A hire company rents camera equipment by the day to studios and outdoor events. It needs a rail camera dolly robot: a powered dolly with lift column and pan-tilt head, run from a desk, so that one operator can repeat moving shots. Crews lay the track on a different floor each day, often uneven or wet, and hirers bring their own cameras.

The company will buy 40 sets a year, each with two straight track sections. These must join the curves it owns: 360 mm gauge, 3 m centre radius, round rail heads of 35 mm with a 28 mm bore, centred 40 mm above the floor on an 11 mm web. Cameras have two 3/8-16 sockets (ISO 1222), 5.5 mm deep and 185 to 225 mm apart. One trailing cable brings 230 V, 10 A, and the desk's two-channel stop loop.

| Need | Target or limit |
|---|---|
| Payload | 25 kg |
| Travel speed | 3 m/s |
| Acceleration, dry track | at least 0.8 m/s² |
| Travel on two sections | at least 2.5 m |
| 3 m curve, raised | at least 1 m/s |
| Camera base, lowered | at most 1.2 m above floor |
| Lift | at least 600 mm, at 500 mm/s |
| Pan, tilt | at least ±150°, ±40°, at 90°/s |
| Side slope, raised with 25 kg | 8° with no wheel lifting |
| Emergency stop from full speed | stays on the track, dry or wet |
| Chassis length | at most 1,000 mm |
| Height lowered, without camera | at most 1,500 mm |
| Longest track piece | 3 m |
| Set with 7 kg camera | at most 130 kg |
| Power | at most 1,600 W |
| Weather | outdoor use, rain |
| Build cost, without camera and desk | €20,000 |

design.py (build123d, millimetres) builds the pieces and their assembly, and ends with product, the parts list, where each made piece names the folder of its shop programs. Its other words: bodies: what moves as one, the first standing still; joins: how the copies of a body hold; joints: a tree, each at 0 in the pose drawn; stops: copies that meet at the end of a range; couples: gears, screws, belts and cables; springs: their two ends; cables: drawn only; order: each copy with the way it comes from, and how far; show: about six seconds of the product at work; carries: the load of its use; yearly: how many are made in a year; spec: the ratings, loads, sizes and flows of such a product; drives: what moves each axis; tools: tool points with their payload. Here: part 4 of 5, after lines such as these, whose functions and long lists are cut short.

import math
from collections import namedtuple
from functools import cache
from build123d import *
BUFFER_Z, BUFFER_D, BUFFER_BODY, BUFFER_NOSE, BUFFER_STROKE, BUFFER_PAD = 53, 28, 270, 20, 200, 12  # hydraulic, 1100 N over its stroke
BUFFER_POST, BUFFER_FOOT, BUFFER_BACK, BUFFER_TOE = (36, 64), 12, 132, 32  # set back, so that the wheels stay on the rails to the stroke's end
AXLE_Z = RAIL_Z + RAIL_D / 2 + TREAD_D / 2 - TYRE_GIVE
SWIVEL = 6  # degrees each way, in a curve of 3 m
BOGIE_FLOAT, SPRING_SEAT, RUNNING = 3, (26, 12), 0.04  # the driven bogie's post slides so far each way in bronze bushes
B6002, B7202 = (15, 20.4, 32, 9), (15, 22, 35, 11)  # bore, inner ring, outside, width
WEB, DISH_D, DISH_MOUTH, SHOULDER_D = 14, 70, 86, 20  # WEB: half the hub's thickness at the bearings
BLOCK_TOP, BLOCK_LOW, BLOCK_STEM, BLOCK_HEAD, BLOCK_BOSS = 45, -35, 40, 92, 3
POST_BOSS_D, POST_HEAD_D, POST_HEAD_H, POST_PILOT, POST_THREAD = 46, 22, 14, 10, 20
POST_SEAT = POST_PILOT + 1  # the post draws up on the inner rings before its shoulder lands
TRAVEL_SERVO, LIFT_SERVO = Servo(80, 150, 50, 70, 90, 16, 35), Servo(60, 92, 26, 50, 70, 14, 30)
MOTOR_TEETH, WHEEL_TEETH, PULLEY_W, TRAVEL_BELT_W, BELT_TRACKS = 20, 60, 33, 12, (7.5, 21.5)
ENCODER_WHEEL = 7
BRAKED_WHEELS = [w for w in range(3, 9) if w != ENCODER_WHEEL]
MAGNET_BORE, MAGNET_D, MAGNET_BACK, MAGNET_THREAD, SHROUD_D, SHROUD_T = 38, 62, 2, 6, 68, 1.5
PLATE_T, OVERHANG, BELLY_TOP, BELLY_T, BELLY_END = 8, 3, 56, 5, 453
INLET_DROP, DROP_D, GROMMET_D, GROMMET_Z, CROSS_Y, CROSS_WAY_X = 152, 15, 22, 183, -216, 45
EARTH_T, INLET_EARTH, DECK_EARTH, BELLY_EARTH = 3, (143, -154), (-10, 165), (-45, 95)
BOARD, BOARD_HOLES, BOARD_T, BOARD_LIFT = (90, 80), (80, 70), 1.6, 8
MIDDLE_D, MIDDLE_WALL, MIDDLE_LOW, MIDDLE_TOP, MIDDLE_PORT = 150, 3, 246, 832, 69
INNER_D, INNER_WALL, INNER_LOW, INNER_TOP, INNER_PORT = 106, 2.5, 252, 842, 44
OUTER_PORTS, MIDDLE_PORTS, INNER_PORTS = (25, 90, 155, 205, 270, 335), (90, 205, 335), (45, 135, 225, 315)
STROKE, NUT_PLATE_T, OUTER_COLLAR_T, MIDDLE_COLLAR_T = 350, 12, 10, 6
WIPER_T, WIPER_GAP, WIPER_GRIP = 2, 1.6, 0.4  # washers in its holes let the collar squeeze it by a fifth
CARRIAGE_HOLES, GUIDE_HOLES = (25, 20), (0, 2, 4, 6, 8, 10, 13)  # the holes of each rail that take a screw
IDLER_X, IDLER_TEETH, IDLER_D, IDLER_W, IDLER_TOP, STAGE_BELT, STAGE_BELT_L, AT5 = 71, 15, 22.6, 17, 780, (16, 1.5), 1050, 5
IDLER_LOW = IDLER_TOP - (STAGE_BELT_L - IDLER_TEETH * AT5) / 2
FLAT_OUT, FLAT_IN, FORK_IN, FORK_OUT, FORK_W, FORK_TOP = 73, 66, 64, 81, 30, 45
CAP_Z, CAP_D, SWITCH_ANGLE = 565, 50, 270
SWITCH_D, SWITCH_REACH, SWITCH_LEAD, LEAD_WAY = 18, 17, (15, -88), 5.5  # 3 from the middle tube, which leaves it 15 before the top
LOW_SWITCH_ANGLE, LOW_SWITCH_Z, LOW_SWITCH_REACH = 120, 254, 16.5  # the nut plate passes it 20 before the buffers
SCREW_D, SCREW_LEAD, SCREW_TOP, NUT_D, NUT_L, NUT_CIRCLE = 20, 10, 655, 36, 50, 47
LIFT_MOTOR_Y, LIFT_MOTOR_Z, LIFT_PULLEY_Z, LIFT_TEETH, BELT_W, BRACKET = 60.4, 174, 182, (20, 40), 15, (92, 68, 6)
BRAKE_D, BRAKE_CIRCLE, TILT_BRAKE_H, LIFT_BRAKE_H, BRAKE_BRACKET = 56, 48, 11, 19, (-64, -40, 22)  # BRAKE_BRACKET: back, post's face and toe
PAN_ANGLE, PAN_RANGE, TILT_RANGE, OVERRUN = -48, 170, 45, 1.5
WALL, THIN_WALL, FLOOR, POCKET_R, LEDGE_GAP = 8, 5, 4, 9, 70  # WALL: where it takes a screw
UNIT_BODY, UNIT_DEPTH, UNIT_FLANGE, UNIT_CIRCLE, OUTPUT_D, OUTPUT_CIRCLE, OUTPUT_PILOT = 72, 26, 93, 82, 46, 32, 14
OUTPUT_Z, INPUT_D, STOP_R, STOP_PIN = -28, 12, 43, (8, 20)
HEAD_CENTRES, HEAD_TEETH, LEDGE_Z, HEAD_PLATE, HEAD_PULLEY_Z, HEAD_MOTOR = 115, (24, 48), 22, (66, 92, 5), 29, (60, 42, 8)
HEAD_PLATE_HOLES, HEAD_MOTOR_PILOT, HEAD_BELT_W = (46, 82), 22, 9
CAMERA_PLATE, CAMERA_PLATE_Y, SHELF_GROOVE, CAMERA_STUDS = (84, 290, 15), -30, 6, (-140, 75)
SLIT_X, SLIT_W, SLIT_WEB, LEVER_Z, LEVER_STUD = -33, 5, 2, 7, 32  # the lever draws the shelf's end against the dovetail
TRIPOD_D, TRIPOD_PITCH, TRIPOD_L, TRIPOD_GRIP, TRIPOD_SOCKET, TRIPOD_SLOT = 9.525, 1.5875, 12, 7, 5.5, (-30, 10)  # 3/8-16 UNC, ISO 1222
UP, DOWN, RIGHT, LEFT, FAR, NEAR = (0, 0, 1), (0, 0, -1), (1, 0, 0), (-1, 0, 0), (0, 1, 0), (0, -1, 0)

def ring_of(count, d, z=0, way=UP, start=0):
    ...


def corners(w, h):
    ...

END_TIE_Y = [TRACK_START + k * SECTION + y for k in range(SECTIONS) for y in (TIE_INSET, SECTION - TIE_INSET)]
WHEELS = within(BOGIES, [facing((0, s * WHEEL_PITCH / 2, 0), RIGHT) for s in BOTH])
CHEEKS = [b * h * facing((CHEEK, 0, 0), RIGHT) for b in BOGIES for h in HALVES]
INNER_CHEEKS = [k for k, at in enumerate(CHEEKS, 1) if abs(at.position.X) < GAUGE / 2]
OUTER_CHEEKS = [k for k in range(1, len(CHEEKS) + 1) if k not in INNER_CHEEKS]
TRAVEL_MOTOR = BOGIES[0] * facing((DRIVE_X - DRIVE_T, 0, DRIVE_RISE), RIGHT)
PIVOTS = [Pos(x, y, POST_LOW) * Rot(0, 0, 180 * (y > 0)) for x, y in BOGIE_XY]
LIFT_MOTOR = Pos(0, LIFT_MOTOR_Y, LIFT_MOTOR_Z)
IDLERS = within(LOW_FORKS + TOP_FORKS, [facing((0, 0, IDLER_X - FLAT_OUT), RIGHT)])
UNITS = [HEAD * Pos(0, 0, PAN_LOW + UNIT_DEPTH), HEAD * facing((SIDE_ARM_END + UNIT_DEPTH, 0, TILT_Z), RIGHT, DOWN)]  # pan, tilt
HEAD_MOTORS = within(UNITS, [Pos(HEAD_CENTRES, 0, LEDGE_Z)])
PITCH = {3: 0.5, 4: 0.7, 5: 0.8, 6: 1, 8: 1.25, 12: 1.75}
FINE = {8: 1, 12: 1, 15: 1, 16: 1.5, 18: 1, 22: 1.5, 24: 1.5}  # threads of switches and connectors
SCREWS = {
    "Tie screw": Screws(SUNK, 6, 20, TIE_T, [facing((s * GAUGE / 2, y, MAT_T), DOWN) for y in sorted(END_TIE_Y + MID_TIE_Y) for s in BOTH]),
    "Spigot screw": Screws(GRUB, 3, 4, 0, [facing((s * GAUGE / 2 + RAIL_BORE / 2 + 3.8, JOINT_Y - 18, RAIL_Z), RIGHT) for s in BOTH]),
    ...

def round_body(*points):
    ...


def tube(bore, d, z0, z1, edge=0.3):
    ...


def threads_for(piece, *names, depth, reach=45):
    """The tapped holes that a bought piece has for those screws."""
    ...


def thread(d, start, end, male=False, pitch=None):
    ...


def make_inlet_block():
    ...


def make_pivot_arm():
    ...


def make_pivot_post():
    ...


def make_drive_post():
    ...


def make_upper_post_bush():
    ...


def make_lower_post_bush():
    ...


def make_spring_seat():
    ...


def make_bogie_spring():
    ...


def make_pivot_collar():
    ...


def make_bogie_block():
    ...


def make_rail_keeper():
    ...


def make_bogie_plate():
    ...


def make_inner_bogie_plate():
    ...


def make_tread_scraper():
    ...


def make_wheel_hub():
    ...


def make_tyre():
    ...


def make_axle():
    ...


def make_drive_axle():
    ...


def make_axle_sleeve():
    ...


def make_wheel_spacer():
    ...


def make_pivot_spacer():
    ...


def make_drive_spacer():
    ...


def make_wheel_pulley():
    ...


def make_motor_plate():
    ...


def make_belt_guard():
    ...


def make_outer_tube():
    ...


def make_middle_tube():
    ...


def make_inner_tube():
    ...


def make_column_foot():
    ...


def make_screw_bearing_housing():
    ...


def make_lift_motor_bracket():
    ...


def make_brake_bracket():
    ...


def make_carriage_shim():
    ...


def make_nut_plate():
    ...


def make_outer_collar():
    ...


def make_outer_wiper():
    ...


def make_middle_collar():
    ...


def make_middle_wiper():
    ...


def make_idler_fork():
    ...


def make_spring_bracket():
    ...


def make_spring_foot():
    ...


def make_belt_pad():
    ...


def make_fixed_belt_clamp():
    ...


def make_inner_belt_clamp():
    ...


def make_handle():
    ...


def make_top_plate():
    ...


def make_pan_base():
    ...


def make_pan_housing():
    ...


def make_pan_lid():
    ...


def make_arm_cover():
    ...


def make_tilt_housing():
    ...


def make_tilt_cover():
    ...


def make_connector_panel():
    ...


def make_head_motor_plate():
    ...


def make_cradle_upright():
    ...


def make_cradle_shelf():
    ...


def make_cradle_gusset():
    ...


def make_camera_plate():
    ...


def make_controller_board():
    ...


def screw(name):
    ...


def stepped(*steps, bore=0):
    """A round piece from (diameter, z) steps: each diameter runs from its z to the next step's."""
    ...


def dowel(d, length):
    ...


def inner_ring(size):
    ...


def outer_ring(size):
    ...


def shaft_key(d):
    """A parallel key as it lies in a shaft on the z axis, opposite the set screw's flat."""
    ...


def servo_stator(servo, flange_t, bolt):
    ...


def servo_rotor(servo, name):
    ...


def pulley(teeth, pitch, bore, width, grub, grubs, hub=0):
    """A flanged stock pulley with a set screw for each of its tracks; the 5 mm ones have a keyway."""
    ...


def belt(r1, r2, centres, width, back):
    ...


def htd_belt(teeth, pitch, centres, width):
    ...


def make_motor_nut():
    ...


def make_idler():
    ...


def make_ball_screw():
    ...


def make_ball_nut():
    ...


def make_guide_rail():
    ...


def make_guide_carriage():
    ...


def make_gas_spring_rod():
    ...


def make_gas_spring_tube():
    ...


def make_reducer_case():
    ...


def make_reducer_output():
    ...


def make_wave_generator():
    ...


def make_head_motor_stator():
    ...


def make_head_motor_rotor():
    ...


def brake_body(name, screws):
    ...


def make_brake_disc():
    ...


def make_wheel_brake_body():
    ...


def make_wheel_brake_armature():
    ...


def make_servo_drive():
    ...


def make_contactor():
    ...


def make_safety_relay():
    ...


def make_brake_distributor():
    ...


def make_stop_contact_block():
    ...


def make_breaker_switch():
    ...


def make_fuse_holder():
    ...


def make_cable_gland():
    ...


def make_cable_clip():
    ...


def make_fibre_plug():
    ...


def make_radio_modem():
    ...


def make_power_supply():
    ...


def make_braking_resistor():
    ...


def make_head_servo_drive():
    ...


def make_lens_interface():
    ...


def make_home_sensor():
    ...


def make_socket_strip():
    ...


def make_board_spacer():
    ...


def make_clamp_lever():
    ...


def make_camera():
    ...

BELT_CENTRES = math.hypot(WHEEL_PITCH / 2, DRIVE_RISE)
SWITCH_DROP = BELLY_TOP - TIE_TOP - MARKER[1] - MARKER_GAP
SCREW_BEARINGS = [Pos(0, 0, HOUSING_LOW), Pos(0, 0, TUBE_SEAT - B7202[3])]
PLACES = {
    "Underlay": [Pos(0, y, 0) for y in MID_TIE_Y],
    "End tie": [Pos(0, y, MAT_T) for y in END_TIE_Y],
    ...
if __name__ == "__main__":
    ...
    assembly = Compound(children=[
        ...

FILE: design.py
        *[at * make_inlet_block() for at in PLACES["Inlet block"]],  # Inlet block
        *[at * stepped((24, -14), (34, 0), (42, 18), (45, 24), (42, 28), (45, 54), (42, 58), (45, 80), (42, 84), (48, 90), (40, 120), (0, 126)) for at in PLACES["Side connector"]],  # Side connector
        *[at * stepped((GROMMET_D + 3, -1.5), (GROMMET_D, 0), (GROMMET_D + 3, PLATE_T), (0, PLATE_T + 1.5), bore=GROMMET_D - 5) for at in PLACES["Grommet"]],  # Grommet
        *[at * make_cable_gland() for at in PLACES["Cable gland"]],  # Cable gland
        *[at * make_cable_gland() for at in PLACES["Brake gland"]],  # Brake gland
        *[at * make_socket_strip() for at in PLACES["Socket strip"]],  # Socket strip
        *[at * round_body((0, 0), (17, 0), (17, 24, 3), (6, 30), (4, 50), (0, 50)) for at in PLACES["Mains plug"]],  # Mains plug
        *[at * stepped((24, -8), (36, 0), (32, 8), (35, 16), (30, 30), (0, 40)) for at in PLACES["Loom connector"]],  # Loom connector
        *[at * round_body((0, -20), (11, -20), (11, 0), (15, 0), (15, 8), (9, 8), (9, 16), (20, 16), (20, 28, 5), (0, 28)) for at in PLACES["Emergency stop button"]],  # Emergency stop button
        *[at * make_stop_contact_block() for at in PLACES["Stop contact block"]],  # Stop contact block
        *[at * make_breaker_switch() for at in PLACES["Breaker switch"]],  # Breaker switch
        *[at * make_fuse_holder() for at in PLACES["Loom fuse"]],  # Loom fuse
        *[at * make_fuse_holder() for at in PLACES["Control fuse"]],  # Control fuse
        *[at * stepped((12, -12), (16, 0), (10, 14), (0, 55)) for at in PLACES["Antenna"]],  # Antenna
        *[at * make_servo_drive() for at in PLACES["Servo drive"]],  # Servo drive
        *[at * make_contactor() for at in PLACES["Contactor"]],  # Contactor
        *[at * make_safety_relay() for at in PLACES["Safety relay"]],  # Safety relay
        *[at * make_brake_distributor() for at in PLACES["Brake distributor"]],  # Brake distributor
        *[at * stepped((12, -SWITCH_DROP), (19, 0), (12, 4), (0, 20)) for at in PLACES["Track switch"]],  # Track switch
        *[at * make_radio_modem() for at in PLACES["Radio modem"]],  # Radio modem
        *[at * make_power_supply() for at in PLACES["Power supply"]],  # Power supply
        *[at * make_braking_resistor() for at in PLACES["Braking resistor"]],  # Braking resistor
        *[at * tube(4.3, 10, 0, EARTH_T, 0.2) for at in PLACES["Earth terminal"]],  # Earth terminal
        *[at * make_home_sensor() for at in PLACES["Home sensor"]],  # Home sensor
        *[at * make_controller_board() for at in PLACES["Controller board"]],  # Controller board
        *[at * make_board_spacer() for at in PLACES["Board spacer"]],  # Board spacer
        *[at * make_pivot_arm() for at in PLACES["Pivot arm"]],  # Pivot arm
        *[at * inner_ring(B6002) for at in PLACES["Pivot bearing inner ring"]],  # Pivot bearing inner ring
        *[at * outer_ring(B6002) for at in PLACES["Pivot bearing outer ring"]],  # Pivot bearing outer ring
        *[at * make_pivot_spacer() for at in PLACES["Pivot spacer"]],  # Pivot spacer
        *[at * make_lower_post_bush() for at in PLACES["Lower post bush"]],  # Lower post bush
        *[at * make_upper_post_bush() for at in PLACES["Upper post bush"]],  # Upper post bush
        *[at * make_spring_seat() for at in PLACES["Spring seat"]],  # Spring seat
        *[at * make_bogie_spring() for at in PLACES["Bogie spring"]],  # Bogie spring
        *[at * make_drive_post() for at in PLACES["Drive post"]],  # Drive post
        *[at * make_pivot_post() for at in PLACES["Pivot post"]],  # Pivot post
        *[at * make_pivot_collar() for at in PLACES["Pivot collar"]],  # Pivot collar
        *[at * make_bogie_block() for at in PLACES["Bogie block"]],  # Bogie block
        *[at * make_rail_keeper() for at in PLACES["Rail keeper"]],  # Rail keeper
        *[at * make_bogie_plate() for at in PLACES["Bogie plate"]],  # Bogie plate
        *[at * make_inner_bogie_plate() for at in PLACES["Inner bogie plate"]],  # Inner bogie plate
        *[at * make_tread_scraper() for at in PLACES["Tread scraper"]],  # Tread scraper
        *[at * make_wheel_hub() for at in PLACES["Wheel hub"]],  # Wheel hub
        *[at * make_tyre() for at in PLACES["Tyre"]],  # Tyre
        *[at * inner_ring(B6002) for at in PLACES["Wheel bearing inner ring"]],  # Wheel bearing inner ring
        *[at * outer_ring(B6002) for at in PLACES["Wheel bearing outer ring"]],  # Wheel bearing outer ring
        *[at * make_wheel_spacer() for at in PLACES["Wheel spacer"]],  # Wheel spacer
        *[at * make_drive_axle() for at in PLACES["Drive axle"]],  # Drive axle
        *[at * make_axle() for at in PLACES["Axle"]],  # Axle
        *[at * make_axle_sleeve() for at in PLACES["Axle sleeve"]],  # Axle sleeve
        *[at * tube(DISH_D - 10, DISH_D - 0.1, 0, 3) for at in PLACES["Encoder ring"]],  # Encoder ring
        *[at * tube(SHOULDER_D, DISH_D - 4, 0, 8) for at in PLACES["Wheel encoder"]],  # Wheel encoder
        *[at * make_wheel_brake_armature() for at in PLACES["Wheel brake armature"]],  # Wheel brake armature
        *[at * make_wheel_brake_body() for at in PLACES["Wheel brake body"]],  # Wheel brake body
        *[at * make_wheel_pulley() for at in PLACES["Wheel pulley"]],  # Wheel pulley
        *[at * make_drive_spacer() for at in PLACES["Drive spacer"]],  # Drive spacer
        *[at * make_motor_plate() for at in PLACES["Motor plate"]],  # Motor plate
        *[at * make_belt_guard() for at in PLACES["Belt guard"]],  # Belt guard
        *[at * stepped((5, -8), (0, 0), bore=4) for at in PLACES["Guard insert"]],  # Guard insert
        *[at * servo_stator(TRAVEL_SERVO, 8, 5) for at in PLACES["Travel motor stator"]],  # Travel motor stator
        *[at * servo_rotor(TRAVEL_SERVO, "Travel motor") for at in PLACES["Travel motor rotor"]],  # Travel motor rotor
        *[at * shaft_key(TRAVEL_SERVO.shaft) for at in PLACES["Travel motor key"]],  # Travel motor key
        *[at * make_motor_nut() for at in PLACES["Motor nut"]],  # Motor nut
        *[at * pulley(MOTOR_TEETH, 5, TRAVEL_SERVO.shaft, sum(BELT_TRACKS), 4, BELT_TRACKS) for at in PLACES["Travel motor pulley"]],  # Travel motor pulley
        *[at * htd_belt((MOTOR_TEETH, WHEEL_TEETH), 5, BELT_CENTRES, TRAVEL_BELT_W) for at in PLACES["Travel belt"]],  # Travel belt
        *[at * make_column_foot() for at in PLACES["Column foot"]],  # Column foot
        *[at * make_outer_tube() for at in PLACES["Outer tube"]],  # Outer tube
        *[at * make_outer_wiper() for at in PLACES["Outer wiper"]],  # Outer wiper
        *[at * make_outer_collar() for at in PLACES["Outer collar"]],  # Outer collar
        *[at * stepped((12, 0), (0, WIPER_GAP), bore=6.4) for at in PLACES["Collar washer"]],  # Collar washer
        *[at * stepped((9.5, -7), (12, 0), (0, 1)) for at in PLACES["Blanking plug"]],  # Blanking plug
        *[at * make_handle() for at in PLACES["Handle"]],  # Handle
        *[at * round_body((0, -SWITCH_REACH), (SWITCH_D / 2, -SWITCH_REACH), (SWITCH_D / 2, 0), (CAP_D / 2, 0), (CAP_D / 2, 14, 3), (12, 14), (12, 12.5), (0, 12.5)) for at in PLACES["Upper limit switch"]],  # Upper limit switch
        *[at * stepped((12, -LOW_SWITCH_REACH), (19, 0), (12, 4), (0, 20)) for at in PLACES["Lower limit switch"]],  # Lower limit switch
        *[at * round_body((0, -8), (8.4, -8), (10, 0), (0, 0)) for at in PLACES["Lift buffer"]],  # Lift buffer
        *[at * make_spring_foot() for at in PLACES["Spring foot"]],  # Spring foot
        *[at * make_gas_spring_rod() for at in PLACES["Gas spring rod"]],  # Gas spring rod
        *[at * make_gas_spring_tube() for at in PLACES["Gas spring tube"]],  # Gas spring tube
        *[at * make_screw_bearing_housing() for at in PLACES["Screw bearing housing"]],  # Screw bearing housing
        *[at * inner_ring(B7202) for at in PLACES["Screw bearing inner ring"]],  # Screw bearing inner ring
        *[at * outer_ring(B7202) for at in PLACES["Screw bearing outer ring"]],  # Screw bearing outer ring
        *[at * make_ball_screw() for at in PLACES["Ball screw"]],  # Ball screw
        *[at * make_ball_nut() for at in PLACES["Ball nut"]],  # Ball nut
        *[at * round_body((7.5, 0), (10.5, 0), (12.5, 1.2), (12.5, 5), (7.5, 5)) for at in PLACES["Lock nut"]],  # Lock nut
        *[at * pulley(LIFT_TEETH[1], 5, INPUT_D, BELT_W + 2, 4, (8.5,)) for at in PLACES["Screw pulley"]],  # Screw pulley
        *[at * shaft_key(INPUT_D) for at in PLACES["Screw key"]],  # Screw key
        *[at * make_brake_bracket() for at in PLACES["Brake bracket"]],  # Brake bracket
        *[at * brake_body("Lift brake body", "Lift brake screw") for at in PLACES["Lift brake body"]],  # Lift brake body
        *[at * make_brake_disc() for at in PLACES["Lift brake disc"]],  # Lift brake disc
        *[at * make_lift_motor_bracket() for at in PLACES["Lift motor bracket"]],  # Lift motor bracket
        *[at * servo_stator(LIFT_SERVO, 6, 4) for at in PLACES["Lift motor stator"]],  # Lift motor stator
        *[at * servo_rotor(LIFT_SERVO, "Lift motor") for at in PLACES["Lift motor rotor"]],  # Lift motor rotor
        *[at * shaft_key(LIFT_SERVO.shaft) for at in PLACES["Lift motor key"]],  # Lift motor key
        *[at * pulley(LIFT_TEETH[0], 5, LIFT_SERVO.shaft, BELT_W + 2, 4, (8.5,)) for at in PLACES["Lift motor pulley"]],  # Lift motor pulley
        *[at * htd_belt(LIFT_TEETH, 5, LIFT_MOTOR_Y, BELT_W) for at in PLACES["Lift belt"]],  # Lift belt
        *[at * make_nut_plate() for at in PLACES["Nut plate"]],  # Nut plate
        *[at * make_middle_tube() for at in PLACES["Middle tube"]],  # Middle tube
        *[at * make_middle_wiper() for at in PLACES["Middle wiper"]],  # Middle wiper
        *[at * make_middle_collar() for at in PLACES["Middle collar"]],  # Middle collar
        *[at * make_inner_tube() for at in PLACES["Inner tube"]],  # Inner tube
        *[at * make_top_plate() for at in PLACES["Top plate"]],  # Top plate
        *[at * make_guide_rail() for at in PLACES["Guide rail"]],  # Guide rail
        *[at * make_guide_carriage() for at in PLACES["Guide carriage"]],  # Guide carriage
        *[at * make_carriage_shim() for at in PLACES["Carriage shim"]],  # Carriage shim
        *[at * make_idler_fork() for at in PLACES["Idler fork"]],  # Idler fork
        *[at * make_spring_bracket() for at in PLACES["Spring bracket"]],  # Spring bracket
        *[at * make_idler() for at in PLACES["Idler"]],  # Idler
        *[at * dowel(5, FORK_W) for at in PLACES["Idler pin"]],  # Idler pin
        *[at * belt(IDLER_D / 2, IDLER_D / 2, IDLER_TOP - IDLER_LOW, *STAGE_BELT) for at in PLACES["Staging belt"]],  # Staging belt
        *[at * make_belt_pad() for at in PLACES["Belt pad"]],  # Belt pad
        *[at * make_fixed_belt_clamp() for at in PLACES["Fixed belt clamp"]],  # Fixed belt clamp
        *[at * make_inner_belt_clamp() for at in PLACES["Inner belt clamp"]],  # Inner belt clamp
        *[at * make_pan_base() for at in PLACES["Pan base"]],  # Pan base
        *[at * make_pan_housing() for at in PLACES["Pan housing"]],  # Pan housing
        *[at * make_pan_lid() for at in PLACES["Pan lid"]],  # Pan lid
        *[at * make_arm_cover() for at in PLACES["Arm cover"]],  # Arm cover
        *[at * make_tilt_housing() for at in PLACES["Tilt housing"]],  # Tilt housing
        *[at * make_tilt_cover() for at in PLACES["Tilt cover"]],  # Tilt cover
        *[at * dowel(6, 20) for at in PLACES["Arm dowel"]],  # Arm dowel
        *[at * dowel(*STOP_PIN) for at in PLACES["Stop pin"]],  # Stop pin
        *[at * make_reducer_case() for at in PLACES["Reducer case"]],  # Reducer case
        *[at * make_reducer_output() for at in PLACES["Reducer output"]],  # Reducer output
        *[at * make_wave_generator() for at in PLACES["Wave generator"]],  # Wave generator
        *[at * pulley(HEAD_TEETH[1], 3, INPUT_D, HEAD_BELT_W + 4, 3, (15.5,), 5) for at in PLACES["Reducer pulley"]],  # Reducer pulley
        *[at * make_head_motor_plate() for at in PLACES["Head motor plate"]],  # Head motor plate
        *[at * make_head_motor_stator() for at in PLACES["Head motor stator"]],  # Head motor stator
        *[at * make_head_motor_rotor() for at in PLACES["Head motor rotor"]],  # Head motor rotor
        *[at * pulley(HEAD_TEETH[0], 3, HEAD_MOTOR[2], HEAD_BELT_W + 4, 3, (15.5,), 5) for at in PLACES["Head motor pulley"]],  # Head motor pulley
        *[at * htd_belt(HEAD_TEETH, 3, HEAD_CENTRES, HEAD_BELT_W) for at in PLACES["Head belt"]],  # Head belt
        *[at * brake_body("Brake body", "Brake screw") for at in PLACES["Brake body"]],  # Brake body
        *[at * make_brake_disc() for at in PLACES["Brake disc"]],  # Brake disc
        *[at * make_head_servo_drive() for at in PLACES["Head servo drive"]],  # Head servo drive
        *[at * make_lens_interface() for at in PLACES["Lens interface"]],  # Lens interface
        *[at * make_connector_panel() for at in PLACES["Connector panel"]],  # Connector panel
        *[at * stepped((12, -11), (17, 0), (11, 3), (13, 10), (8, 22), (0, 28)) for at in PLACES["Panel socket"]],  # Panel socket
        *[at * make_cable_clip() for at in PLACES["Cable clip"]],  # Cable clip
        *[at * make_cradle_upright() for at in PLACES["Cradle upright"]],  # Cradle upright
        *[at * make_cradle_shelf() for at in PLACES["Cradle shelf"]],  # Cradle shelf
        *[at * make_clamp_lever() for at in PLACES["Clamp lever"]],  # Clamp lever
        *[at * stepped((4, -16), (8, -11), (12, 0), (7, 4), (18, 7), (0, 14)) for at in PLACES["Safety catch"]],  # Safety catch
        *[at * make_cradle_gusset() for at in PLACES["Cradle gusset"]],  # Cradle gusset
        *[at * make_camera_plate() for at in PLACES["Camera plate"]],  # Camera plate
        *[at * stepped((TRIPOD_D, -TRIPOD_L), (19, 0), (0, 4.5)) for at in PLACES["Camera screw"]],  # Camera screw
        *[at * make_camera() for at in PLACES["Camera"]],  # Camera
        *[at * make_fibre_plug() for at in PLACES["Fibre plug"]],  # Fibre plug
        *[at * screw("Tie screw") for at in PLACES["Tie screw"]],  # Tie screw
        *[at * screw("Spigot screw") for at in PLACES["Spigot screw"]],  # Spigot screw
        *[at * screw("Latch screw") for at in PLACES["Latch screw"]],  # Latch screw
        *[at * screw("Buffer screw") for at in PLACES["Buffer screw"]],  # Buffer screw
        *[at * screw("Marker screw") for at in PLACES["Marker screw"]],  # Marker screw
        *[at * screw("Home screw") for at in PLACES["Home screw"]],  # Home screw
        *[at * screw("Deck screw") for at in PLACES["Deck screw"]],  # Deck screw
        *[at * screw("Bulkhead screw") for at in PLACES["Bulkhead screw"]],  # Bulkhead screw
        *[at * screw("Cross plate screw") for at in PLACES["Cross plate screw"]],  # Cross plate screw
        *[at * screw("Arm screw") for at in PLACES["Arm screw"]],  # Arm screw
        *[at * screw("Belly screw") for at in PLACES["Belly screw"]],  # Belly screw
        *[at * screw("Hood screw") for at in PLACES["Hood screw"]],  # Hood screw
        *[at * screw("Tray screw, thread lock") for at in PLACES["Tray screw, thread lock"]],  # Tray screw, thread lock
        *[at * screw("Cheek screw") for at in PLACES["Cheek screw"]],  # Cheek screw
        *[at * screw("Axle screw") for at in PLACES["Axle screw"]],  # Axle screw
        *[at * screw("Drive axle screw") for at in PLACES["Drive axle screw"]],  # Drive axle screw
        *[at * screw("Drive plate screw") for at in PLACES["Drive plate screw"]],  # Drive plate screw
        *[at * screw("Guard screw") for at in PLACES["Guard screw"]],  # Guard screw
        *[at * screw("Scraper screw") for at in PLACES["Scraper screw"]],  # Scraper screw
        *[at * screw("Keeper screw") for at in PLACES["Keeper screw"]],  # Keeper screw
        *[at * screw("Wheel pulley screw") for at in PLACES["Wheel pulley screw"]],  # Wheel pulley screw
        *[at * screw("Armature screw, thread lock") for at in PLACES["Armature screw, thread lock"]],  # Armature screw, thread lock
        *[at * screw("Wheel brake screw") for at in PLACES["Wheel brake screw"]],  # Wheel brake screw
        *[at * screw("Travel motor screw") for at in PLACES["Travel motor screw"]],  # Travel motor screw
        *[at * screw("Servo drive screw") for at in PLACES["Servo drive screw"]],  # Servo drive screw
        *[at * screw("Bay unit screw, thread lock") for at in PLACES["Bay unit screw, thread lock"]],  # Bay unit screw, thread lock
        *[at * screw("Relay screw, thread lock") for at in PLACES["Relay screw, thread lock"]],  # Relay screw, thread lock
        *[at * screw("Breaker screw") for at in PLACES["Breaker screw"]],  # Breaker screw
        *[at * screw("Board screw") for at in PLACES["Board screw"]],  # Board screw
        *[at * screw("Supply screw") for at in PLACES["Supply screw"]],  # Supply screw
        *[at * screw("Resistor screw, thread lock") for at in PLACES["Resistor screw, thread lock"]],  # Resistor screw, thread lock
        *[at * screw("Earth screw") for at in PLACES["Earth screw"]],  # Earth screw
        *[at * screw("Inlet screw") for at in PLACES["Inlet screw"]],  # Inlet screw
        *[at * screw("Strip screw") for at in PLACES["Strip screw"]],  # Strip screw
        *[at * screw("Column screw") for at in PLACES["Column screw"]],  # Column screw
        *[at * screw("Outer tube screw") for at in PLACES["Outer tube screw"]],  # Outer tube screw
        *[at * screw("Spring foot screw") for at in PLACES["Spring foot screw"]],  # Spring foot screw
        *[at * screw("Spring screw") for at in PLACES["Spring screw"]],  # Spring screw
        *[at * screw("Handle screw") for at in PLACES["Handle screw"]],  # Handle screw
        *[at * screw("Housing screw") for at in PLACES["Housing screw"]],  # Housing screw
        *[at * screw("Lift motor screw") for at in PLACES["Lift motor screw"]],  # Lift motor screw
        *[at * screw("Bracket screw") for at in PLACES["Bracket screw"]],  # Bracket screw
        *[at * screw("Brake bracket screw") for at in PLACES["Brake bracket screw"]],  # Brake bracket screw
        *[at * screw("Lift brake screw") for at in PLACES["Lift brake screw"]],  # Lift brake screw
        *[at * screw("Ball nut screw") for at in PLACES["Ball nut screw"]],  # Ball nut screw
        *[at * screw("Nut plate screw") for at in PLACES["Nut plate screw"]],  # Nut plate screw
        *[at * screw("Guide screw") for at in PLACES["Guide screw"]],  # Guide screw
        *[at * screw("Outer carriage screw") for at in PLACES["Outer carriage screw"]],  # Outer carriage screw
        *[at * screw("Inner carriage screw") for at in PLACES["Inner carriage screw"]],  # Inner carriage screw
        *[at * screw("Fork screw") for at in PLACES["Fork screw"]],  # Fork screw
        *[at * screw("Spring bracket screw") for at in PLACES["Spring bracket screw"]],  # Spring bracket screw
        *[at * screw("Jack screw") for at in PLACES["Jack screw"]],  # Jack screw
        *[at * screw("Pad screw") for at in PLACES["Pad screw"]],  # Pad screw
        *[at * screw("Fixed clamp screw") for at in PLACES["Fixed clamp screw"]],  # Fixed clamp screw
        *[at * screw("Inner clamp screw") for at in PLACES["Inner clamp screw"]],  # Inner clamp screw
        *[at * screw("Lift stop screw") for at in PLACES["Lift stop screw"]],  # Lift stop screw
        *[at * screw("Outer collar screw") for at in PLACES["Outer collar screw"]],  # Outer collar screw
        *[at * screw("Middle collar screw") for at in PLACES["Middle collar screw"]],  # Middle collar screw
        *[at * screw("Top plate screw") for at in PLACES["Top plate screw"]],  # Top plate screw
        *[at * screw("Head screw") for at in PLACES["Head screw"]],  # Head screw
        *[at * screw("Reducer screw") for at in PLACES["Reducer screw"]],  # Reducer screw
        *[at * screw("Pan output screw") for at in PLACES["Pan output screw"]],  # Pan output screw
        *[at * screw("Tilt output screw") for at in PLACES["Tilt output screw"]],  # Tilt output screw
        *[at * screw("Head motor screw") for at in PLACES["Head motor screw"]],  # Head motor screw
        *[at * screw("Head plate screw") for at in PLACES["Head plate screw"]],  # Head plate screw
        *[at * screw("Brake screw") for at in PLACES["Brake screw"]],  # Brake screw
        *[at * screw("Side arm screw") for at in PLACES["Side arm screw"]],  # Side arm screw
        *[at * screw("Pan lid screw") for at in PLACES["Pan lid screw"]],  # Pan lid screw
        *[at * screw("Arm cover screw") for at in PLACES["Arm cover screw"]],  # Arm cover screw
        *[at * screw("Tilt cover screw") for at in PLACES["Tilt cover screw"]],  # Tilt cover screw
        *[at * screw("Head drive screw") for at in PLACES["Head drive screw"]],  # Head drive screw
        *[at * screw("Panel screw") for at in PLACES["Panel screw"]],  # Panel screw
        *[at * screw("Clip screw") for at in PLACES["Clip screw"]],  # Clip screw
        *[at * screw("Shelf screw") for at in PLACES["Shelf screw"]],  # Shelf screw
        *[at * screw("Gusset screw") for at in PLACES["Gusset screw"]],  # Gusset screw
        *[at * screw("Gusset foot screw") for at in PLACES["Gusset foot screw"]],  # Gusset foot screw
        *[at * screw("Travel pulley screw") for at in PLACES["Travel pulley screw"]],  # Travel pulley screw
        *[at * screw("Lift pulley screw") for at in PLACES["Lift pulley screw"]],  # Lift pulley screw
        *[at * screw("Head pulley screw") for at in PLACES["Head pulley screw"]],  # Head pulley screw
    ])


def copies(name, *numbers):
    return [f"{name}-{k}" for k in numbers or range(1, len(PLACES[name]) + 1)]


def every(*names):
    return [copy for name in names for copy in copies(name)]


def share(name, part, parts):
    """The copies that belong to one of several like sub-assemblies, counted from 1."""
    each = len(PLACES[name]) // parts
    return copies(name)[(part - 1) * each : part * each]


def place_of(copy):
    name, _, number = copy.rpartition("-")
    return PLACES[name][int(number) - 1]


def point(frame, x=0, y=0, z=0):
    return [round(v, 3) for v in (frame * Pos(x, y, z)).position]


def way(frame, along=UP):
    return [round(v, 6) + 0.0 for v in (frame * Pos(along)).position - frame.position]


def put(names, start, travel=60):
    return {"put": names, "from": list(start), "travel": travel}


def along_own_axis(names, travel=60, side=UP):
    """Steps that bring copies in along their own z, those with one direction together."""
    steps = {}
    for copy in names:
        steps.setdefault(tuple(way(place_of(copy), side)), []).append(copy)
    return [put(same, start, travel) for start, same in steps.items()]


def screw_in(*groups):
    return [step for names in groups for step in along_own_axis(copies(names) if isinstance(names, str) else names, 60)]


def group(name, steps, start, travel):
    return [{"group": name, "steps": steps}, put([f"@{name}"], start, travel)]


def bearing(kind, number):
    return [f"{kind} bearing {ring} ring-{number}" for ring in ("inner", "outer")]


def key_in(name):
    return put(copies(name), way(PLACES[name][0], LEFT), 8)


def wound(*names):
    return [{"put": [name], "in_place": "threaded"} for name in names]


ANODISED, BLACK, GREY, STEEL = "#1d2127 anodised", "#1d2127 paint", "#33383f plastic", "stainless steel"
AL, PROFILE, SHEET, FREE_STAINLESS, STAINLESS = "aluminium 6061-T6", "aluminium 6063-T6", "aluminium 5052-H32", "stainless steel 303", "stainless steel 304"
MADE = {
    (AL, ANODISED): "End tie, Middle tie, Buffer post, Deck, Right spine plate, Left spine plate, Side plate, Bulkhead, Cross plate, Belly plate, Inlet block, Pivot arm, Bogie block, Bogie plate, Wheel hub, Wheel pulley, "
    "Drive spacer, Motor plate, Column foot, Outer collar, Spring foot, Screw bearing housing, Lift motor bracket, Nut plate, Middle collar, Top plate, Idler fork, Spring bracket, Belt pad, Fixed belt clamp, "
    "Inner belt clamp, Pan base, Pan housing, Pan lid, Arm cover, Tilt housing, Tilt cover, Head motor plate, Connector panel, Cradle upright, Cradle shelf, Cradle gusset, Camera plate, Rail keeper, Brake bracket, Inner bogie plate",
    (AL, "aluminium"): "Home block",
    (PROFILE, ANODISED): "Rail, Outer tube, Middle tube, Inner tube",
    (SHEET, BLACK): "Hood, Bay tray",
    (FREE_STAINLESS, STEEL): "Rail spigot, Pivot collar, Drive axle, Axle, Axle sleeve, Wheel spacer, Pivot spacer, Spring seat",
    ("phosphor bronze", "bronze"): "Upper post bush, Lower post bush",
    ("spring steel", "steel"): "Bogie spring",
    (STAINLESS, STEEL): "Tread scraper, Carriage shim",
    (STAINLESS, BLACK): "Handle",
    ("alloy steel 42CrMo4", "blackened steel"): "Pivot post, Drive post",
    ("rubber EPDM", "#23282e rubber"): "Underlay, Outer wiper, Middle wiper, Seam seal",
    ("TPU", "#e2583a plastic"): "Tyre",
    ("PA12", "#1d2127 plastic"): "Belt guard",
    ("FR4", "#1f6b3a plastic"): "Controller board",
}


def bought(name, finish, grams, material=None, threads=()):
    return {"bought": name, "finish": finish, "grams": grams, **({"material": material} if material else {}), **({"threads": list(threads)} if threads else {})}


def stud(d, start, end, pitch=None):
    return [thread(d, (0, 0, start), (0, 0, end), True, pitch or FINE[d])]


def grub_hole(d, bore, z, r):
    return [thread(d, (r, 0, z), (bore / 2, 0, z))]


TRAVEL_MOTOR_NAME = "servo motor 80 flange 48 V 750 W 2.39 N m 3000 rpm, keyed shaft 16, with absolute encoder and power-off brake 3.2 N m"
LIFT_MOTOR_NAME = "servo motor 60 flange 48 V 400 W 1.27 N m 3000 rpm, keyed shaft 14, with multi-turn encoder"
HEAD_MOTOR_NAME = "flat brushless servo motor 60 mm 48 V 100 W 0.32 N m 3000 rpm, with battery-free multi-turn absolute encoder"
REDUCER_NAME = "strain wave reducer size 20, 100:1, with input shaft and crossed-roller output bearing"
BALL_SCREW_NAME, GUIDE_NAME, SPRING_NAME = "ball screw 20 x 10 with flange nut, ends machined", "profile rail MGN15, black chrome, 580 long, with two MGN15C carriages", "gas spring 10/22, 400 stroke, 250 N, with eyes"
BRAKE_NAME, LATCH_NAME, CAMERA_NAME = "power-off brake 12 V 4 W 1.3 N m", "toggle latch with long handle and keeper, stainless", "broadcast camera with viewfinder, microphone and zoom lens"
LIFT_BRAKE_NAME, ENCODER_NAME = "power-off brake 48 V 8 W 2.5 N m, bore 12", "bearingless magnetic ring encoder 12 V 0.5 W, CANopen, its head with a clamp hub 20"
WHEEL_BRAKE_NAME = "flat permanent-magnet power-off brake 48 V 8 W 2.5 N m, 200 J a stop, with flange armature and sealed shroud"
STOP_NAME, THRUST_NAME = "emergency stop button 22 mm, IP65, with ring nut and a block of two break contacts 48 V 3 A", "sealed angular-contact ball bearing 7202-2RS, 15 x 35 x 11"
BOUGHT = {
    "Track latch": bought(LATCH_NAME, STEEL, 70, STAINLESS),  # drawn shut, past its centre
    "Latch keeper": bought(LATCH_NAME, STEEL, 20, STAINLESS),
    "Latch handle": bought(LATCH_NAME, "#c79a5e plastic", 80),
    "End buffer": bought("hydraulic buffer, 200 stroke, 1100 N, 220 J, nose M24 x 1.5", BLACK, 650, threads=stud(24, 0, BUFFER_NOSE)),
    "Track marker": bought("neodymium pot magnet 20 x 6, countersunk for M4", STEEL, 13),
    "Track switch": bought("bistable magnetic sensor M12, two reed contacts 48 V 0.5 A, range 20, IP67, with lock nut", GREY, 25, threads=stud(12, 0, -SWITCH_DROP)),
    "Cable gland": {"bought": "GLAND M16"},
    "Brake gland": bought("cable gland M16 x 1.5 with a two-hole insert for leads of 3, and a plug for a spare hole", GREY, 7, "PA6", stud(16, 0, -PLATE_T)),  # its insert is left out
    "Home magnet": {"bought": "MAGNET 15x8"},
    "Side connector": bought("hybrid connector pair 230 V 10 A with stop loop and data, M24 bulkhead", GREY, 320, threads=stud(24, 0, -14)),
    "Grommet": bought("rubber grommet for a hole of 22 in a wall of 8", "black rubber", 2.5, "rubber EPDM"),
    "Socket strip": bought("socket strip, three earthed ways with sprung lids, 230 V 10 A, IP44 with a plug in and without", "#e4e6e2 plastic", 220),  # its lids are left out
    "Mains plug": bought("mains plug 230 V 10 A, IP44, moulded with a sealing collar", "#1b3a52 plastic", 40),
    "Loom connector": bought("hybrid connector pair 48 V 10 A with data, M24 bulkhead", GREY, 90, threads=stud(24, 0, -8)),
    "Emergency stop button": bought(STOP_NAME, "#c0281e plastic", 35, threads=stud(22, 0, -20)),
    "Stop contact block": bought(STOP_NAME, GREY, 35, threads=[thread(22, (0, 0, 0), (0, 0, -16), pitch=FINE[22])]),
    "Breaker switch": bought("two-pole rocker circuit breaker switch 230 V 10 A (main switch and fuse), with splash cover, for a cut-out 44.5 x 21", GREY, 45),
    "Loom fuse": bought("panel fuse holder M12 with fuse 5 x 20, 48 V 10 A", GREY, 10, threads=stud(12, 0, -12)),
    "Control fuse": bought("panel fuse holder M12 with fuse 5 x 20, 48 V 2 A", GREY, 10, threads=stud(12, 0, -12)),
    "Antenna": bought("stub antenna 2.4 GHz, M12 bulkhead", GREY, 25, threads=stud(12, 0, -12)),
    "Servo drive": bought("servo drive 48 V 20 A, 60 A peak, CANopen, with brake output and limit inputs", "#3c4450 paint", 270),
    "Contactor": bought("contactor 48 V 50 A with mirror contact, coil 12 V 1.5 W", GREY, 180),
    "Safety relay": bought("two-channel safety relay 48 V 2 W, with monitored reset and feedback loop", "#d8b92a plastic", 190),
    "Brake distributor": bought("distribution block with fuse 48 V 2 A, varistor and five keyed two-pole sockets", GREY, 30),
    "Radio modem": bought("radio modem 2.4 GHz 12 V 1 W, with RS-422 line port and antenna socket", "aluminium", 60),
    "Power supply": bought("power supply 230 V to 48 V 1600 W, with fuse and over-temperature cut-out", "aluminium", 1800, threads=threads_for("Power supply", "Supply screw", depth=6.5, reach=120)),
    "Braking resistor": bought("braking resistor 4.7 ohm 100 W in aluminium case, with thermal cut-out", "#b79a3c paint", 110),
    "Earth terminal": bought("earth ring terminal M4 with toothed washer", "brass", 1, "brass C260"),
    "Home sensor": bought("magnetic home sensor 12 V, 1.5 mT", GREY, 8),
    "Board spacer": bought("hexagon spacer M3 x 8, male-female", "brass", 2, "brass C360", [*stud(3, 0, -FLOOR, PITCH[3]), thread(3, (0, 0, BOARD_LIFT), (0, 0, BOARD_LIFT - 6))]),
    **{f"{kind} bearing {ring} ring": {"bought": "BEARING 6002"} for kind in ("Pivot", "Wheel") for ring in ("inner", "outer")},
    "Screw bearing inner ring": bought(THRUST_NAME, STEEL, 14, "bearing steel 100Cr6"),
    "Screw bearing outer ring": bought(THRUST_NAME, STEEL, 32, "bearing steel 100Cr6"),
    "Encoder ring": bought(ENCODER_NAME, STEEL, 15),
    "Wheel encoder": bought(ENCODER_NAME, GREY, 50),
    "Wheel brake armature": bought(WHEEL_BRAKE_NAME, STEEL, 60),
    "Wheel brake body": bought(WHEEL_BRAKE_NAME, BLACK, 140, "steel C45", threads_for("Wheel brake body", "Wheel brake screw", depth=MAGNET_THREAD)),
    "Travel motor key": bought("parallel key DIN 6885 A 5 x 5 x 22", STEEL, 4, "steel C45"),
    "Lift motor key": bought("parallel key DIN 6885 A 5 x 5 x 14", STEEL, 2.5, "steel C45"),
    "Screw key": bought("parallel key DIN 6885 A 4 x 4 x 14", STEEL, 1.6, "steel C45"),
    "Lift brake body": bought(LIFT_BRAKE_NAME, STEEL, 275),
    "Lift brake disc": bought(LIFT_BRAKE_NAME, STEEL, 25),
    "Motor nut": {"bought": "ISO4032 M5", "finish": STEEL},
    "Collar washer": {"bought": "ISO7089 M6", "finish": STEEL},
    "Blanking plug": bought("rubber blanking plug for a hole of 9", "black rubber", 0.7, "rubber EPDM"),
    "Guard insert": {"bought": "INSERT M4x8"},
    "Travel motor stator": bought(TRAVEL_MOTOR_NAME, BLACK, 2300),
    "Travel motor rotor": bought(TRAVEL_MOTOR_NAME, STEEL, 700),
    "Travel motor pulley": bought("two-track timing pulley HTD 5M, 20 teeth, bore 16 with keyway", STEEL, 105, "steel C45", [hole for z in BELT_TRACKS for hole in grub_hole(4, TRAVEL_SERVO.shaft, z, 13.2)]),
    "Travel belt": bought("toothed belt HTD 410-5M-12", "black rubber", 20, "rubber CR"),
    "Upper limit switch": bought("inductive limit switch 12 V, 5 mm on any metal, with round terminal head, M18", BLACK, 70, threads=stud(SWITCH_D, 0, -SWITCH_REACH)),
    "Lower limit switch": bought("inductive limit switch 12 V, 6 mm on any metal, M12, with lock nut", STEEL, 25, threads=stud(12, 0, -LOW_SWITCH_REACH)),
    "Lift buffer": {"bought": "FOOT 20x8"},
    "Gas spring rod": bought(SPRING_NAME, "chrome", 270, "steel C45"),
    "Gas spring tube": bought(SPRING_NAME, BLACK, 400, "steel C45"),
    "Ball screw": bought(BALL_SCREW_NAME, STEEL, 1050, "steel C45", stud(15, 0, -6)),
    "Ball nut": bought(BALL_SCREW_NAME, STEEL, 330, "bearing steel 100Cr6"),
    "Lock nut": bought("self-locking shaft nut KM2, M15 x 1", STEEL, 10, "steel C45", [thread(15, (0, 0, 0), (0, 0, 5), pitch=FINE[15])]),
    "Screw pulley": bought("timing pulley HTD 5M, 40 teeth, bore 12 with keyway", "aluminium", 130, AL, grub_hole(4, INPUT_D, 8.5, 29)),
    "Lift motor stator": bought(LIFT_MOTOR_NAME, BLACK, 900),
    "Lift motor rotor": bought(LIFT_MOTOR_NAME, STEEL, 350),
    "Lift motor pulley": bought("timing pulley HTD 5M, 20 teeth, bore 14 with keyway", "aluminium", 26, AL, grub_hole(4, LIFT_SERVO.shaft, 8.5, 13.2)),
    "Lift belt": bought("toothed belt HTD 275-5M-15", "black rubber", 16, "rubber CR"),
    "Guide rail": bought(GUIDE_NAME, "blackened steel", 610, "stainless steel 420"),
    "Guide carriage": bought(GUIDE_NAME, STEEL, 59, "stainless steel 420", [thread(3, (x, y, 0), (x, y, -4.6)) for x, y in corners(*CARRIAGE_HOLES)]),
    "Idler": bought("toothed idler AT5, 15 teeth, with needle bearing, bore 5", "aluminium", 20, "steel C45"),
    "Idler pin": bought("hardened dowel ISO 8734, 5 x 30", STEEL, 5, "bearing steel 100Cr6"),
    "Staging belt": bought("toothed belt AT5, 16 wide, steel cord, open, 1050 long", "black rubber", 55, "TPU"),  # its ends butt in the fixed clamp, 14 teeth (790 N) for the loaded one; drawn closed
    "Arm dowel": {"bought": "ISO2338 6x20"},
    "Deck dowel": {"bought": "ISO2338 6x16"},
    "Stop pin": {"bought": "ISO2338 8x20"},
    "Reducer case": bought(REDUCER_NAME, STEEL, 640, threads=[thread(3, point(at), point(at, z=-6.5)) for at in ring_of(3, BRAKE_CIRCLE, 13, UP, 60)]),

    "Reducer output": bought(REDUCER_NAME, STEEL, 270, threads=[thread(6, point(at), point(at, z=-12)) for at in ring_of(6, OUTPUT_CIRCLE, OUTPUT_Z, DOWN)]),
    "Wave generator": bought(REDUCER_NAME, STEEL, 130),
    "Reducer pulley": bought("timing pulley HTD 3M, 48 teeth, bore 12", "aluminium", 55, AL, grub_hole(3, INPUT_D, 15.5, INPUT_D / 2 + 4)),
    "Head motor stator": bought(HEAD_MOTOR_NAME, BLACK, 300, threads=[thread(4, point(at), point(at, z=-8.5)) for at in ring_of(3, 40)]),
    "Head motor rotor": bought(HEAD_MOTOR_NAME, STEEL, 160),
    "Head motor pulley": bought("timing pulley HTD 3M, 24 teeth, bore 8", "aluminium", 14, AL, grub_hole(3, HEAD_MOTOR[2], 15.5, HEAD_MOTOR[2] / 2 + 4)),
    "Head belt": bought("toothed belt HTD 339-3M-9", "black rubber", 8, "rubber CR"),
    "Brake body": bought(BRAKE_NAME, STEEL, 150),
    "Brake disc": bought(BRAKE_NAME, STEEL, 25),
    "Head servo drive": bought("servo drive 48 V 5 A, 10 A peak, CANopen", "#3c4450 paint", 70, threads=threads_for("Head servo drive", "Head drive screw", depth=7.5, reach=30)),
    "Lens interface": bought("lens interface 12 V 1 W, serial to zoom and focus", "#3c4450 paint", 50, threads=threads_for("Lens interface", "Head drive screw", depth=7.5, reach=30)),
    "Panel socket": bought("push-pull connector pair, M12 bulkhead", "chrome", 22, threads=stud(12, 0, -11)),
    "Cable clip": bought("rubber-lined P-clip for a cable of 11", STEEL, 6),
    "Clamp lever": bought("adjustable clamp lever M6 x 32", BLACK, 40, threads=stud(6, 0, -LEVER_STUD, PITCH[6])),
    "Safety catch": bought("sprung index plunger M8 x 1 with pull knob, pin 4", BLACK, 16, threads=stud(8, 0, -11)),  # its pin runs free in the plate's groove and stops it at both ends
    "Camera screw": bought("tripod screw 3/8-16 UNC x 12", STEEL, 15, STAINLESS, stud(TRIPOD_D, 0, -TRIPOD_L, TRIPOD_PITCH)),
    "Camera": bought(CAMERA_NAME, "#262b33 paint", 6900, threads=[thread(TRIPOD_D, (0, y, 0), (0, y, TRIPOD_SOCKET), pitch=TRIPOD_PITCH) for y in CAMERA_STUDS]),
    "Fibre plug": bought(CAMERA_NAME, "#5d646c paint", 120),  # the lead's plug, latched in the camera's socket and listed with it
    **{name: {"bought": f"{s.kind} M{s.d}x{s.length}", "finish": STEEL} for name, s in SCREWS.items()},
}
PLANNED = {
    "Pivot post": {"threads": stud(12, -POST_PILOT - 4, -POST_PILOT - POST_THREAD, PITCH[12])},
    "Drive post": {"threads": stud(12, -POST_SEAT - 4, -POST_SEAT - POST_THREAD, PITCH[12])},
    "Bogie block": {"threads": [thread(12, (0, 0, BLOCK_TOP + BLOCK_BOSS - POST_SEAT), (0, 0, BLOCK_TOP + BLOCK_BOSS - POST_PILOT - POST_THREAD - 3))]},
}


def cheeks_of(bogie):
    """The numbers of a bogie's plates, the one toward +x first."""
    return [1] if bogie == 1 else [2 * bogie - 2, 2 * bogie - 1]


def plate_of(k):
    return f"Inner bogie plate-{INNER_CHEEKS.index(k) + 1}" if k in INNER_CHEEKS else f"Bogie plate-{OUTER_CHEEKS.index(k) + 1}"


def of_brakes(wheels, *names):
    """The copies that belong to the brakes of those wheels."""
    return [copy for k, w in enumerate(BRAKED_WHEELS, 1) if w in wheels for name in names for copy in share(name, k, len(BRAKED_WHEELS))]


def plate_with_screws(k):
    return [plate_of(k), *share("Cheek screw", k, len(CHEEKS)), *share("Axle screw", k, len(CHEEKS))]


def axle_of(wheel):
    return f"Drive axle-{wheel}" if wheel <= 2 else f"Axle-{wheel - 2}"


def bogie_body(b):
    wheels = (2 * b - 1, 2 * b)
    pivot = every("Drive post", "Spring seat", "Bogie spring") if b == 1 else [copy for name in ("Pivot post", "Pivot bearing inner ring", "Pivot spacer") for copy in share(name, b - 1, 3)]
    own = [copy for name in ("Bogie block", "Pivot collar", "Wheel bearing inner ring", "Axle sleeve", "Wheel spacer", "Tread scraper", "Scraper screw", "Rail keeper", "Keeper screw") for copy in share(name, b, 4)]
    drive = every("Motor nut", "Drive spacer", "Motor plate", "Belt guard", "Guard insert", "Travel motor stator", "Travel belt", "Drive axle screw", "Drive plate screw", "Guard screw", "Travel motor screw")
    brakes = of_brakes(wheels, "Wheel brake body", "Wheel brake screw")
    return [*own, *pivot, *brakes, *map(axle_of, wheels), *(c for k in cheeks_of(b) for c in plate_with_screws(k))] + drive * (b == 1) + ["Wheel encoder-1"] * (ENCODER_WHEEL in wheels)


def wheel_body(w):
    armature = of_brakes([w], "Wheel brake armature", "Armature screw, thread lock")
    return [f"Wheel hub-{w}", f"Tyre-{w}", *armature, *share("Wheel bearing outer ring", w, 8), *([f"Wheel pulley-{w}", *share("Wheel pulley screw", w, 2)] if w <= 2 else [])] + ["Encoder ring-1"] * (w == ENCODER_WHEEL)


BODIES = {
    "track": every("Underlay", "End tie", "Middle tie", "Rail", "Rail spigot", "Track latch", "Latch handle", "Latch keeper", "Buffer post", "End buffer", "Track marker", "Marker screw", "Home block", "Home magnet", "Tie screw", "Spigot screw", "Latch screw", "Buffer screw", "Home screw"),
    **{f"bogie {b}": bogie_body(b) for b in range(1, 5)},
    **{f"wheel {w}": wheel_body(w) for w in range(1, 9)},
    "travel rotor": every("Travel motor rotor", "Travel motor key", "Travel motor pulley", "Travel pulley screw"),
    "lift screw": every("Ball screw", "Screw bearing inner ring", "Lock nut", "Screw key", "Screw pulley", "Lift brake disc") + ["Lift pulley screw-2"],
    "lift rotor": every("Lift motor rotor", "Lift motor key", "Lift motor pulley") + ["Lift pulley screw-1"],
    "middle stage": every("Nut plate", "Ball nut", "Middle tube", "Middle wiper", "Middle collar", "Idler fork", "Spring bracket", "Idler pin", "Staging belt", "Gas spring tube", "Ball nut screw", "Nut plate screw", "Inner carriage screw", "Fork screw", "Spring bracket screw", "Jack screw", "Middle collar screw")
    + share("Guide rail", 1, 2) + share("Guide screw", 1, 2) + share("Guide carriage", 2, 2) + share("Carriage shim", 2, 2) + copies("Spring screw", 2, 4) + copies("Collar washer")[len(OUTER_PORTS) :],
    **{f"idler {k}": [f"Idler-{k}"] for k in range(1, 5)},
    "inner stage": every("Inner tube", "Top plate", "Inner belt clamp", "Inner clamp screw", "Top plate screw", "Pan base", "Head screw", "Pan output screw") + share("Guide rail", 2, 2) + share("Guide screw", 2, 2) + share("Belt pad", 2, 2) + ["Reducer output-1"],
    "head": every("Pan housing", "Pan lid", "Arm cover", "Tilt housing", "Tilt cover", "Arm dowel", "Stop pin", "Reducer case", "Head motor plate", "Head motor stator", "Head belt", "Brake body", "Head servo drive", "Lens interface", "Connector panel", "Panel socket", "Cable clip",
                  "Reducer screw", "Head motor screw", "Head plate screw", "Brake screw", "Side arm screw", "Pan lid screw", "Arm cover screw", "Tilt cover screw", "Head drive screw", "Panel screw", "Clip screw")
    + share("Board spacer", 2, 2) + share("Board screw", 2, 2) + ["Controller board-2", "Loom connector-2"],
    **{f"{axis} input": [f"Wave generator-{k}", f"Reducer pulley-{k}", f"Head pulley screw-{2 * k}", *["Brake disc-1"] * (k - 1)] for k, axis in ((1, "pan"), (2, "tilt"))},
    **{f"{axis} rotor": [f"Head motor rotor-{k}", f"Head motor pulley-{k}", f"Head pulley screw-{2 * k - 1}"] for k, axis in ((1, "pan"), (2, "tilt"))},
    "cradle": every("Cradle upright", "Cradle shelf", "Cradle gusset", "Camera plate", "Camera screw", "Camera", "Fibre plug", "Tilt output screw", "Shelf screw", "Gusset screw", "Gusset foot screw", "Clamp lever", "Safety catch") + ["Reducer output-2"],
}
BODIES["dolly"] = [copy for copy in every(*PLACES) if not any(copy in body for body in BODIES.values())]


def hinge(name, on, moves, frame, **more):
    return {"name": name, "type": "hinge", "on": on, "moves": moves, "at": point(frame), "axis": way(frame), **more}


def slide(name, on, moves, at, axis, reach, **more):
    return {"name": name, "type": "slide", "on": on, "moves": moves, "at": list(at), "axis": list(axis), "range": reach, **more}


BUFFER_REACH = BUFFER_NOSE + BUFFER_STROKE + BUFFER_PAD - BUFFER_BACK + BELLY_END
TRAVEL = [END_TIE_Y[0] + BUFFER_REACH, END_TIE_Y[-1] - BUFFER_REACH]
JOINTS = [
    slide("travel", "track", "dolly", (0, 0, AXLE_Z), FAR, TRAVEL),
    {**hinge("swivel 1", "dolly", "bogie 1", PIVOTS[0]), "type": "turn-slide", "range": {"slide": [-BOGIE_FLOAT, BOGIE_FLOAT], "turn": [-SWIVEL, SWIVEL]}},  # sprung, to follow a twisted track
    *[hinge(f"swivel {b}", "dolly", f"bogie {b}", at, slack=True) for b, at in enumerate(PIVOTS[1:], 2)],  # free on their bearings and steered by the rails
    *[hinge(f"wheel {w}", f"bogie {(w + 1) // 2}", f"wheel {w}", at) for w, at in enumerate(WHEELS, 1)],
    hinge("travel rotor", "bogie 1", "travel rotor", TRAVEL_MOTOR),
    slide("lift", "dolly", "middle stage", (0, 0, MIDDLE_LOW), UP, [0, STROKE]),
    slide("upper lift", "middle stage", "inner stage", (0, 0, INNER_LOW), UP, [0, STROKE]),
    hinge("lift screw", "dolly", "lift screw", SCREW_BEARINGS[0]),
    hinge("lift rotor", "dolly", "lift rotor", LIFT_MOTOR),
    *[hinge(f"idler {k}", "middle stage", f"idler {k}", at) for k, at in enumerate(IDLERS, 1)],
    hinge("pan", "inner stage", "head", UNITS[0], range=[-PAN_RANGE, PAN_RANGE]),
    hinge("tilt", "head", "cradle", UNITS[1], range=[-TILT_RANGE, TILT_RANGE]),
    *[hinge(f"{axis} input", "head", f"{axis} input", at) for axis, at in zip(("pan", "tilt"), UNITS)],
    *[hinge(f"{axis} rotor", "head", f"{axis} rotor", at) for axis, at in zip(("pan", "tilt"), HEAD_MOTORS)],
]
COUPLES = [
    *[{"follows": f"wheel {w}", "drive": "travel", "between": [f"Tyre-{w}", "Rail-2" if w <= 4 else "Rail-1"], "friction": True} for w in (1, 3, 4, 5, 6, 7, 8)],
    {"follows": "travel rotor", "drive": "wheel 1", "between": ["Travel motor pulley-1", "Wheel pulley-1"], "belt": "Travel belt-1"},
    {"follows": "wheel 2", "drive": "travel rotor", "between": ["Wheel pulley-2", "Travel motor pulley-1"], "belt": "Travel belt-2"},
    {"follows": "lift screw", "drive": "lift", "ratio": -360 / SCREW_LEAD, "between": ["Ball screw-1", "Ball nut-1"], "unit": True},
    {"follows": "lift rotor", "drive": "lift screw", "between": ["Lift motor pulley-1", "Screw pulley-1"], "belt": "Lift belt-1"},
    *[{"follows": f"idler {k + 2}", "drive": "lift", "ratio": 360 / (IDLER_TEETH * AT5), "between": [f"Idler-{k + 2}", f"Fixed belt clamp-{k}"], "belt": f"Staging belt-{k}"} for k in (1, 2)],
    *[{"follows": f"idler {k}", "drive": f"idler {k + 2}", "between": [f"Idler-{k}", f"Idler-{k + 2}"], "belt": f"Staging belt-{k}"} for k in (1, 2)],
    {"follows": "upper lift", "drive": "idler 3", "ratio": IDLER_TEETH * AT5 / 360, "between": ["Inner belt clamp-1", "Idler-3"], "belt": "Staging belt-1"},
    *[{"follows": f"{axis} input", "drive": axis, "ratio": ratio, "between": [f"Wave generator-{k}", f"Reducer output-{k}"], "unit": True} for k, axis, ratio in ((1, "pan", 100), (2, "tilt", -100))],
    *[{"follows": f"{axis} rotor", "drive": f"{axis} input", "between": [f"Head motor pulley-{k}", f"Reducer pulley-{k}"], "belt": f"Head belt-{k}"} for k, axis in ((1, "pan"), (2, "tilt"))],
]
JOINS = [
    *[[f"End tie-{k}", f"Underlay-{(k + 1) // 2}", "rests"] for k in range(1, 5)],
    ["Home magnet-1", "Home block-1", "glue"],
    *[[insert, "Belt guard-1", "press"] for insert in copies("Guard insert")],  # melted in
    ["Home sensor-1", "Bay tray-2", "glue"],
    *[[seal, "Deck-1", "glue"] for seal in copies("Seam seal")],
    ["Pivot collar-1", "Drive post-1", "glue"],
    ["Encoder ring-1", f"Wheel hub-{ENCODER_WHEEL}", "glue"],
    ["Wheel encoder-1", f"Axle sleeve-{ENCODER_WHEEL}", "clamp"],
    ["Camera plate-1", "Cradle shelf-1", "clamp"],
    *[[plug, "Socket strip-1", "press"] for plug in copies("Mains plug")],  # held by the socket's spring contacts
    *[[plug, "Outer tube-1", "press"] for plug in copies("Blanking plug")],
    *[[pad, "Column foot-1", "glue"] for pad in copies("Lift buffer")],
    *[[f"Tyre-{w}", f"Wheel hub-{w}", "overmould"] for w in range(1, 9)],
    *[[f"Wheel bearing outer ring-{k}", f"Wheel hub-{(k + 1) // 2}", "press"] for k in range(1, 17)],
    *[[f"Pivot bearing outer ring-{k}", f"Pivot arm-{(k + 3) // 2}", "press"] for k in range(1, 7)],
    *[[bush, "Pivot arm-1", "press"] for bush in every("Lower post bush", "Upper post bush")],
    *[[pin, "Deck-1", "press"] for pin in copies("Deck dowel")],
    *[[ring, "Screw bearing housing-1", "press"] for ring in copies("Screw bearing outer ring")],
    *[[f"Wheel bearing inner ring-{k}", axle_of((k + 1) // 2), "press"] for k in range(1, 17)],
    *[[f"Pivot bearing inner ring-{k}", f"Pivot post-{(k + 1) // 2}", "press"] for k in range(1, 7)],
    *[[ring, "Ball screw-1", "press"] for ring in copies("Screw bearing inner ring")],
    *[[f"Idler pin-{k}", fork, "press"] for k, fork in enumerate(every("Idler fork", "Spring bracket"), 1)],
    *[[pin, "Pan housing-1", "press"] for pin in copies("Arm dowel") + ["Stop pin-1"]],
    ["Stop pin-2", "Tilt housing-1", "press"],
]


def wheel_steps(w):
    pulley_steps = [put([f"Wheel pulley-{w}"], LEFT), *screw_in(share("Wheel pulley screw", w, 2))] if w <= 2 else []
    tyred = [{"put": [f"Wheel hub-{w}"]}, {"put": [f"Tyre-{w}"], "in_place": "poured"}]  # injected round the hub in its mould
    encoder = [put(["Encoder ring-1"], RIGHT), put(["Wheel encoder-1"], RIGHT)] * (w == ENCODER_WHEEL)
    armature, screws, body = (of_brakes([w], name) for name in ("Wheel brake armature", "Armature screw, thread lock", "Wheel brake body"))
    brake = [*along_own_axis(armature), *screw_in(screws), *along_own_axis(body)]
    return [*tyred, put(bearing("Wheel", 2 * w - 1), LEFT), put([f"Wheel spacer-{w}"], RIGHT), put(bearing("Wheel", 2 * w), RIGHT), *pulley_steps, put([axle_of(w)], LEFT, 110), put([f"Axle sleeve-{w}"], RIGHT), *encoder, *brake]
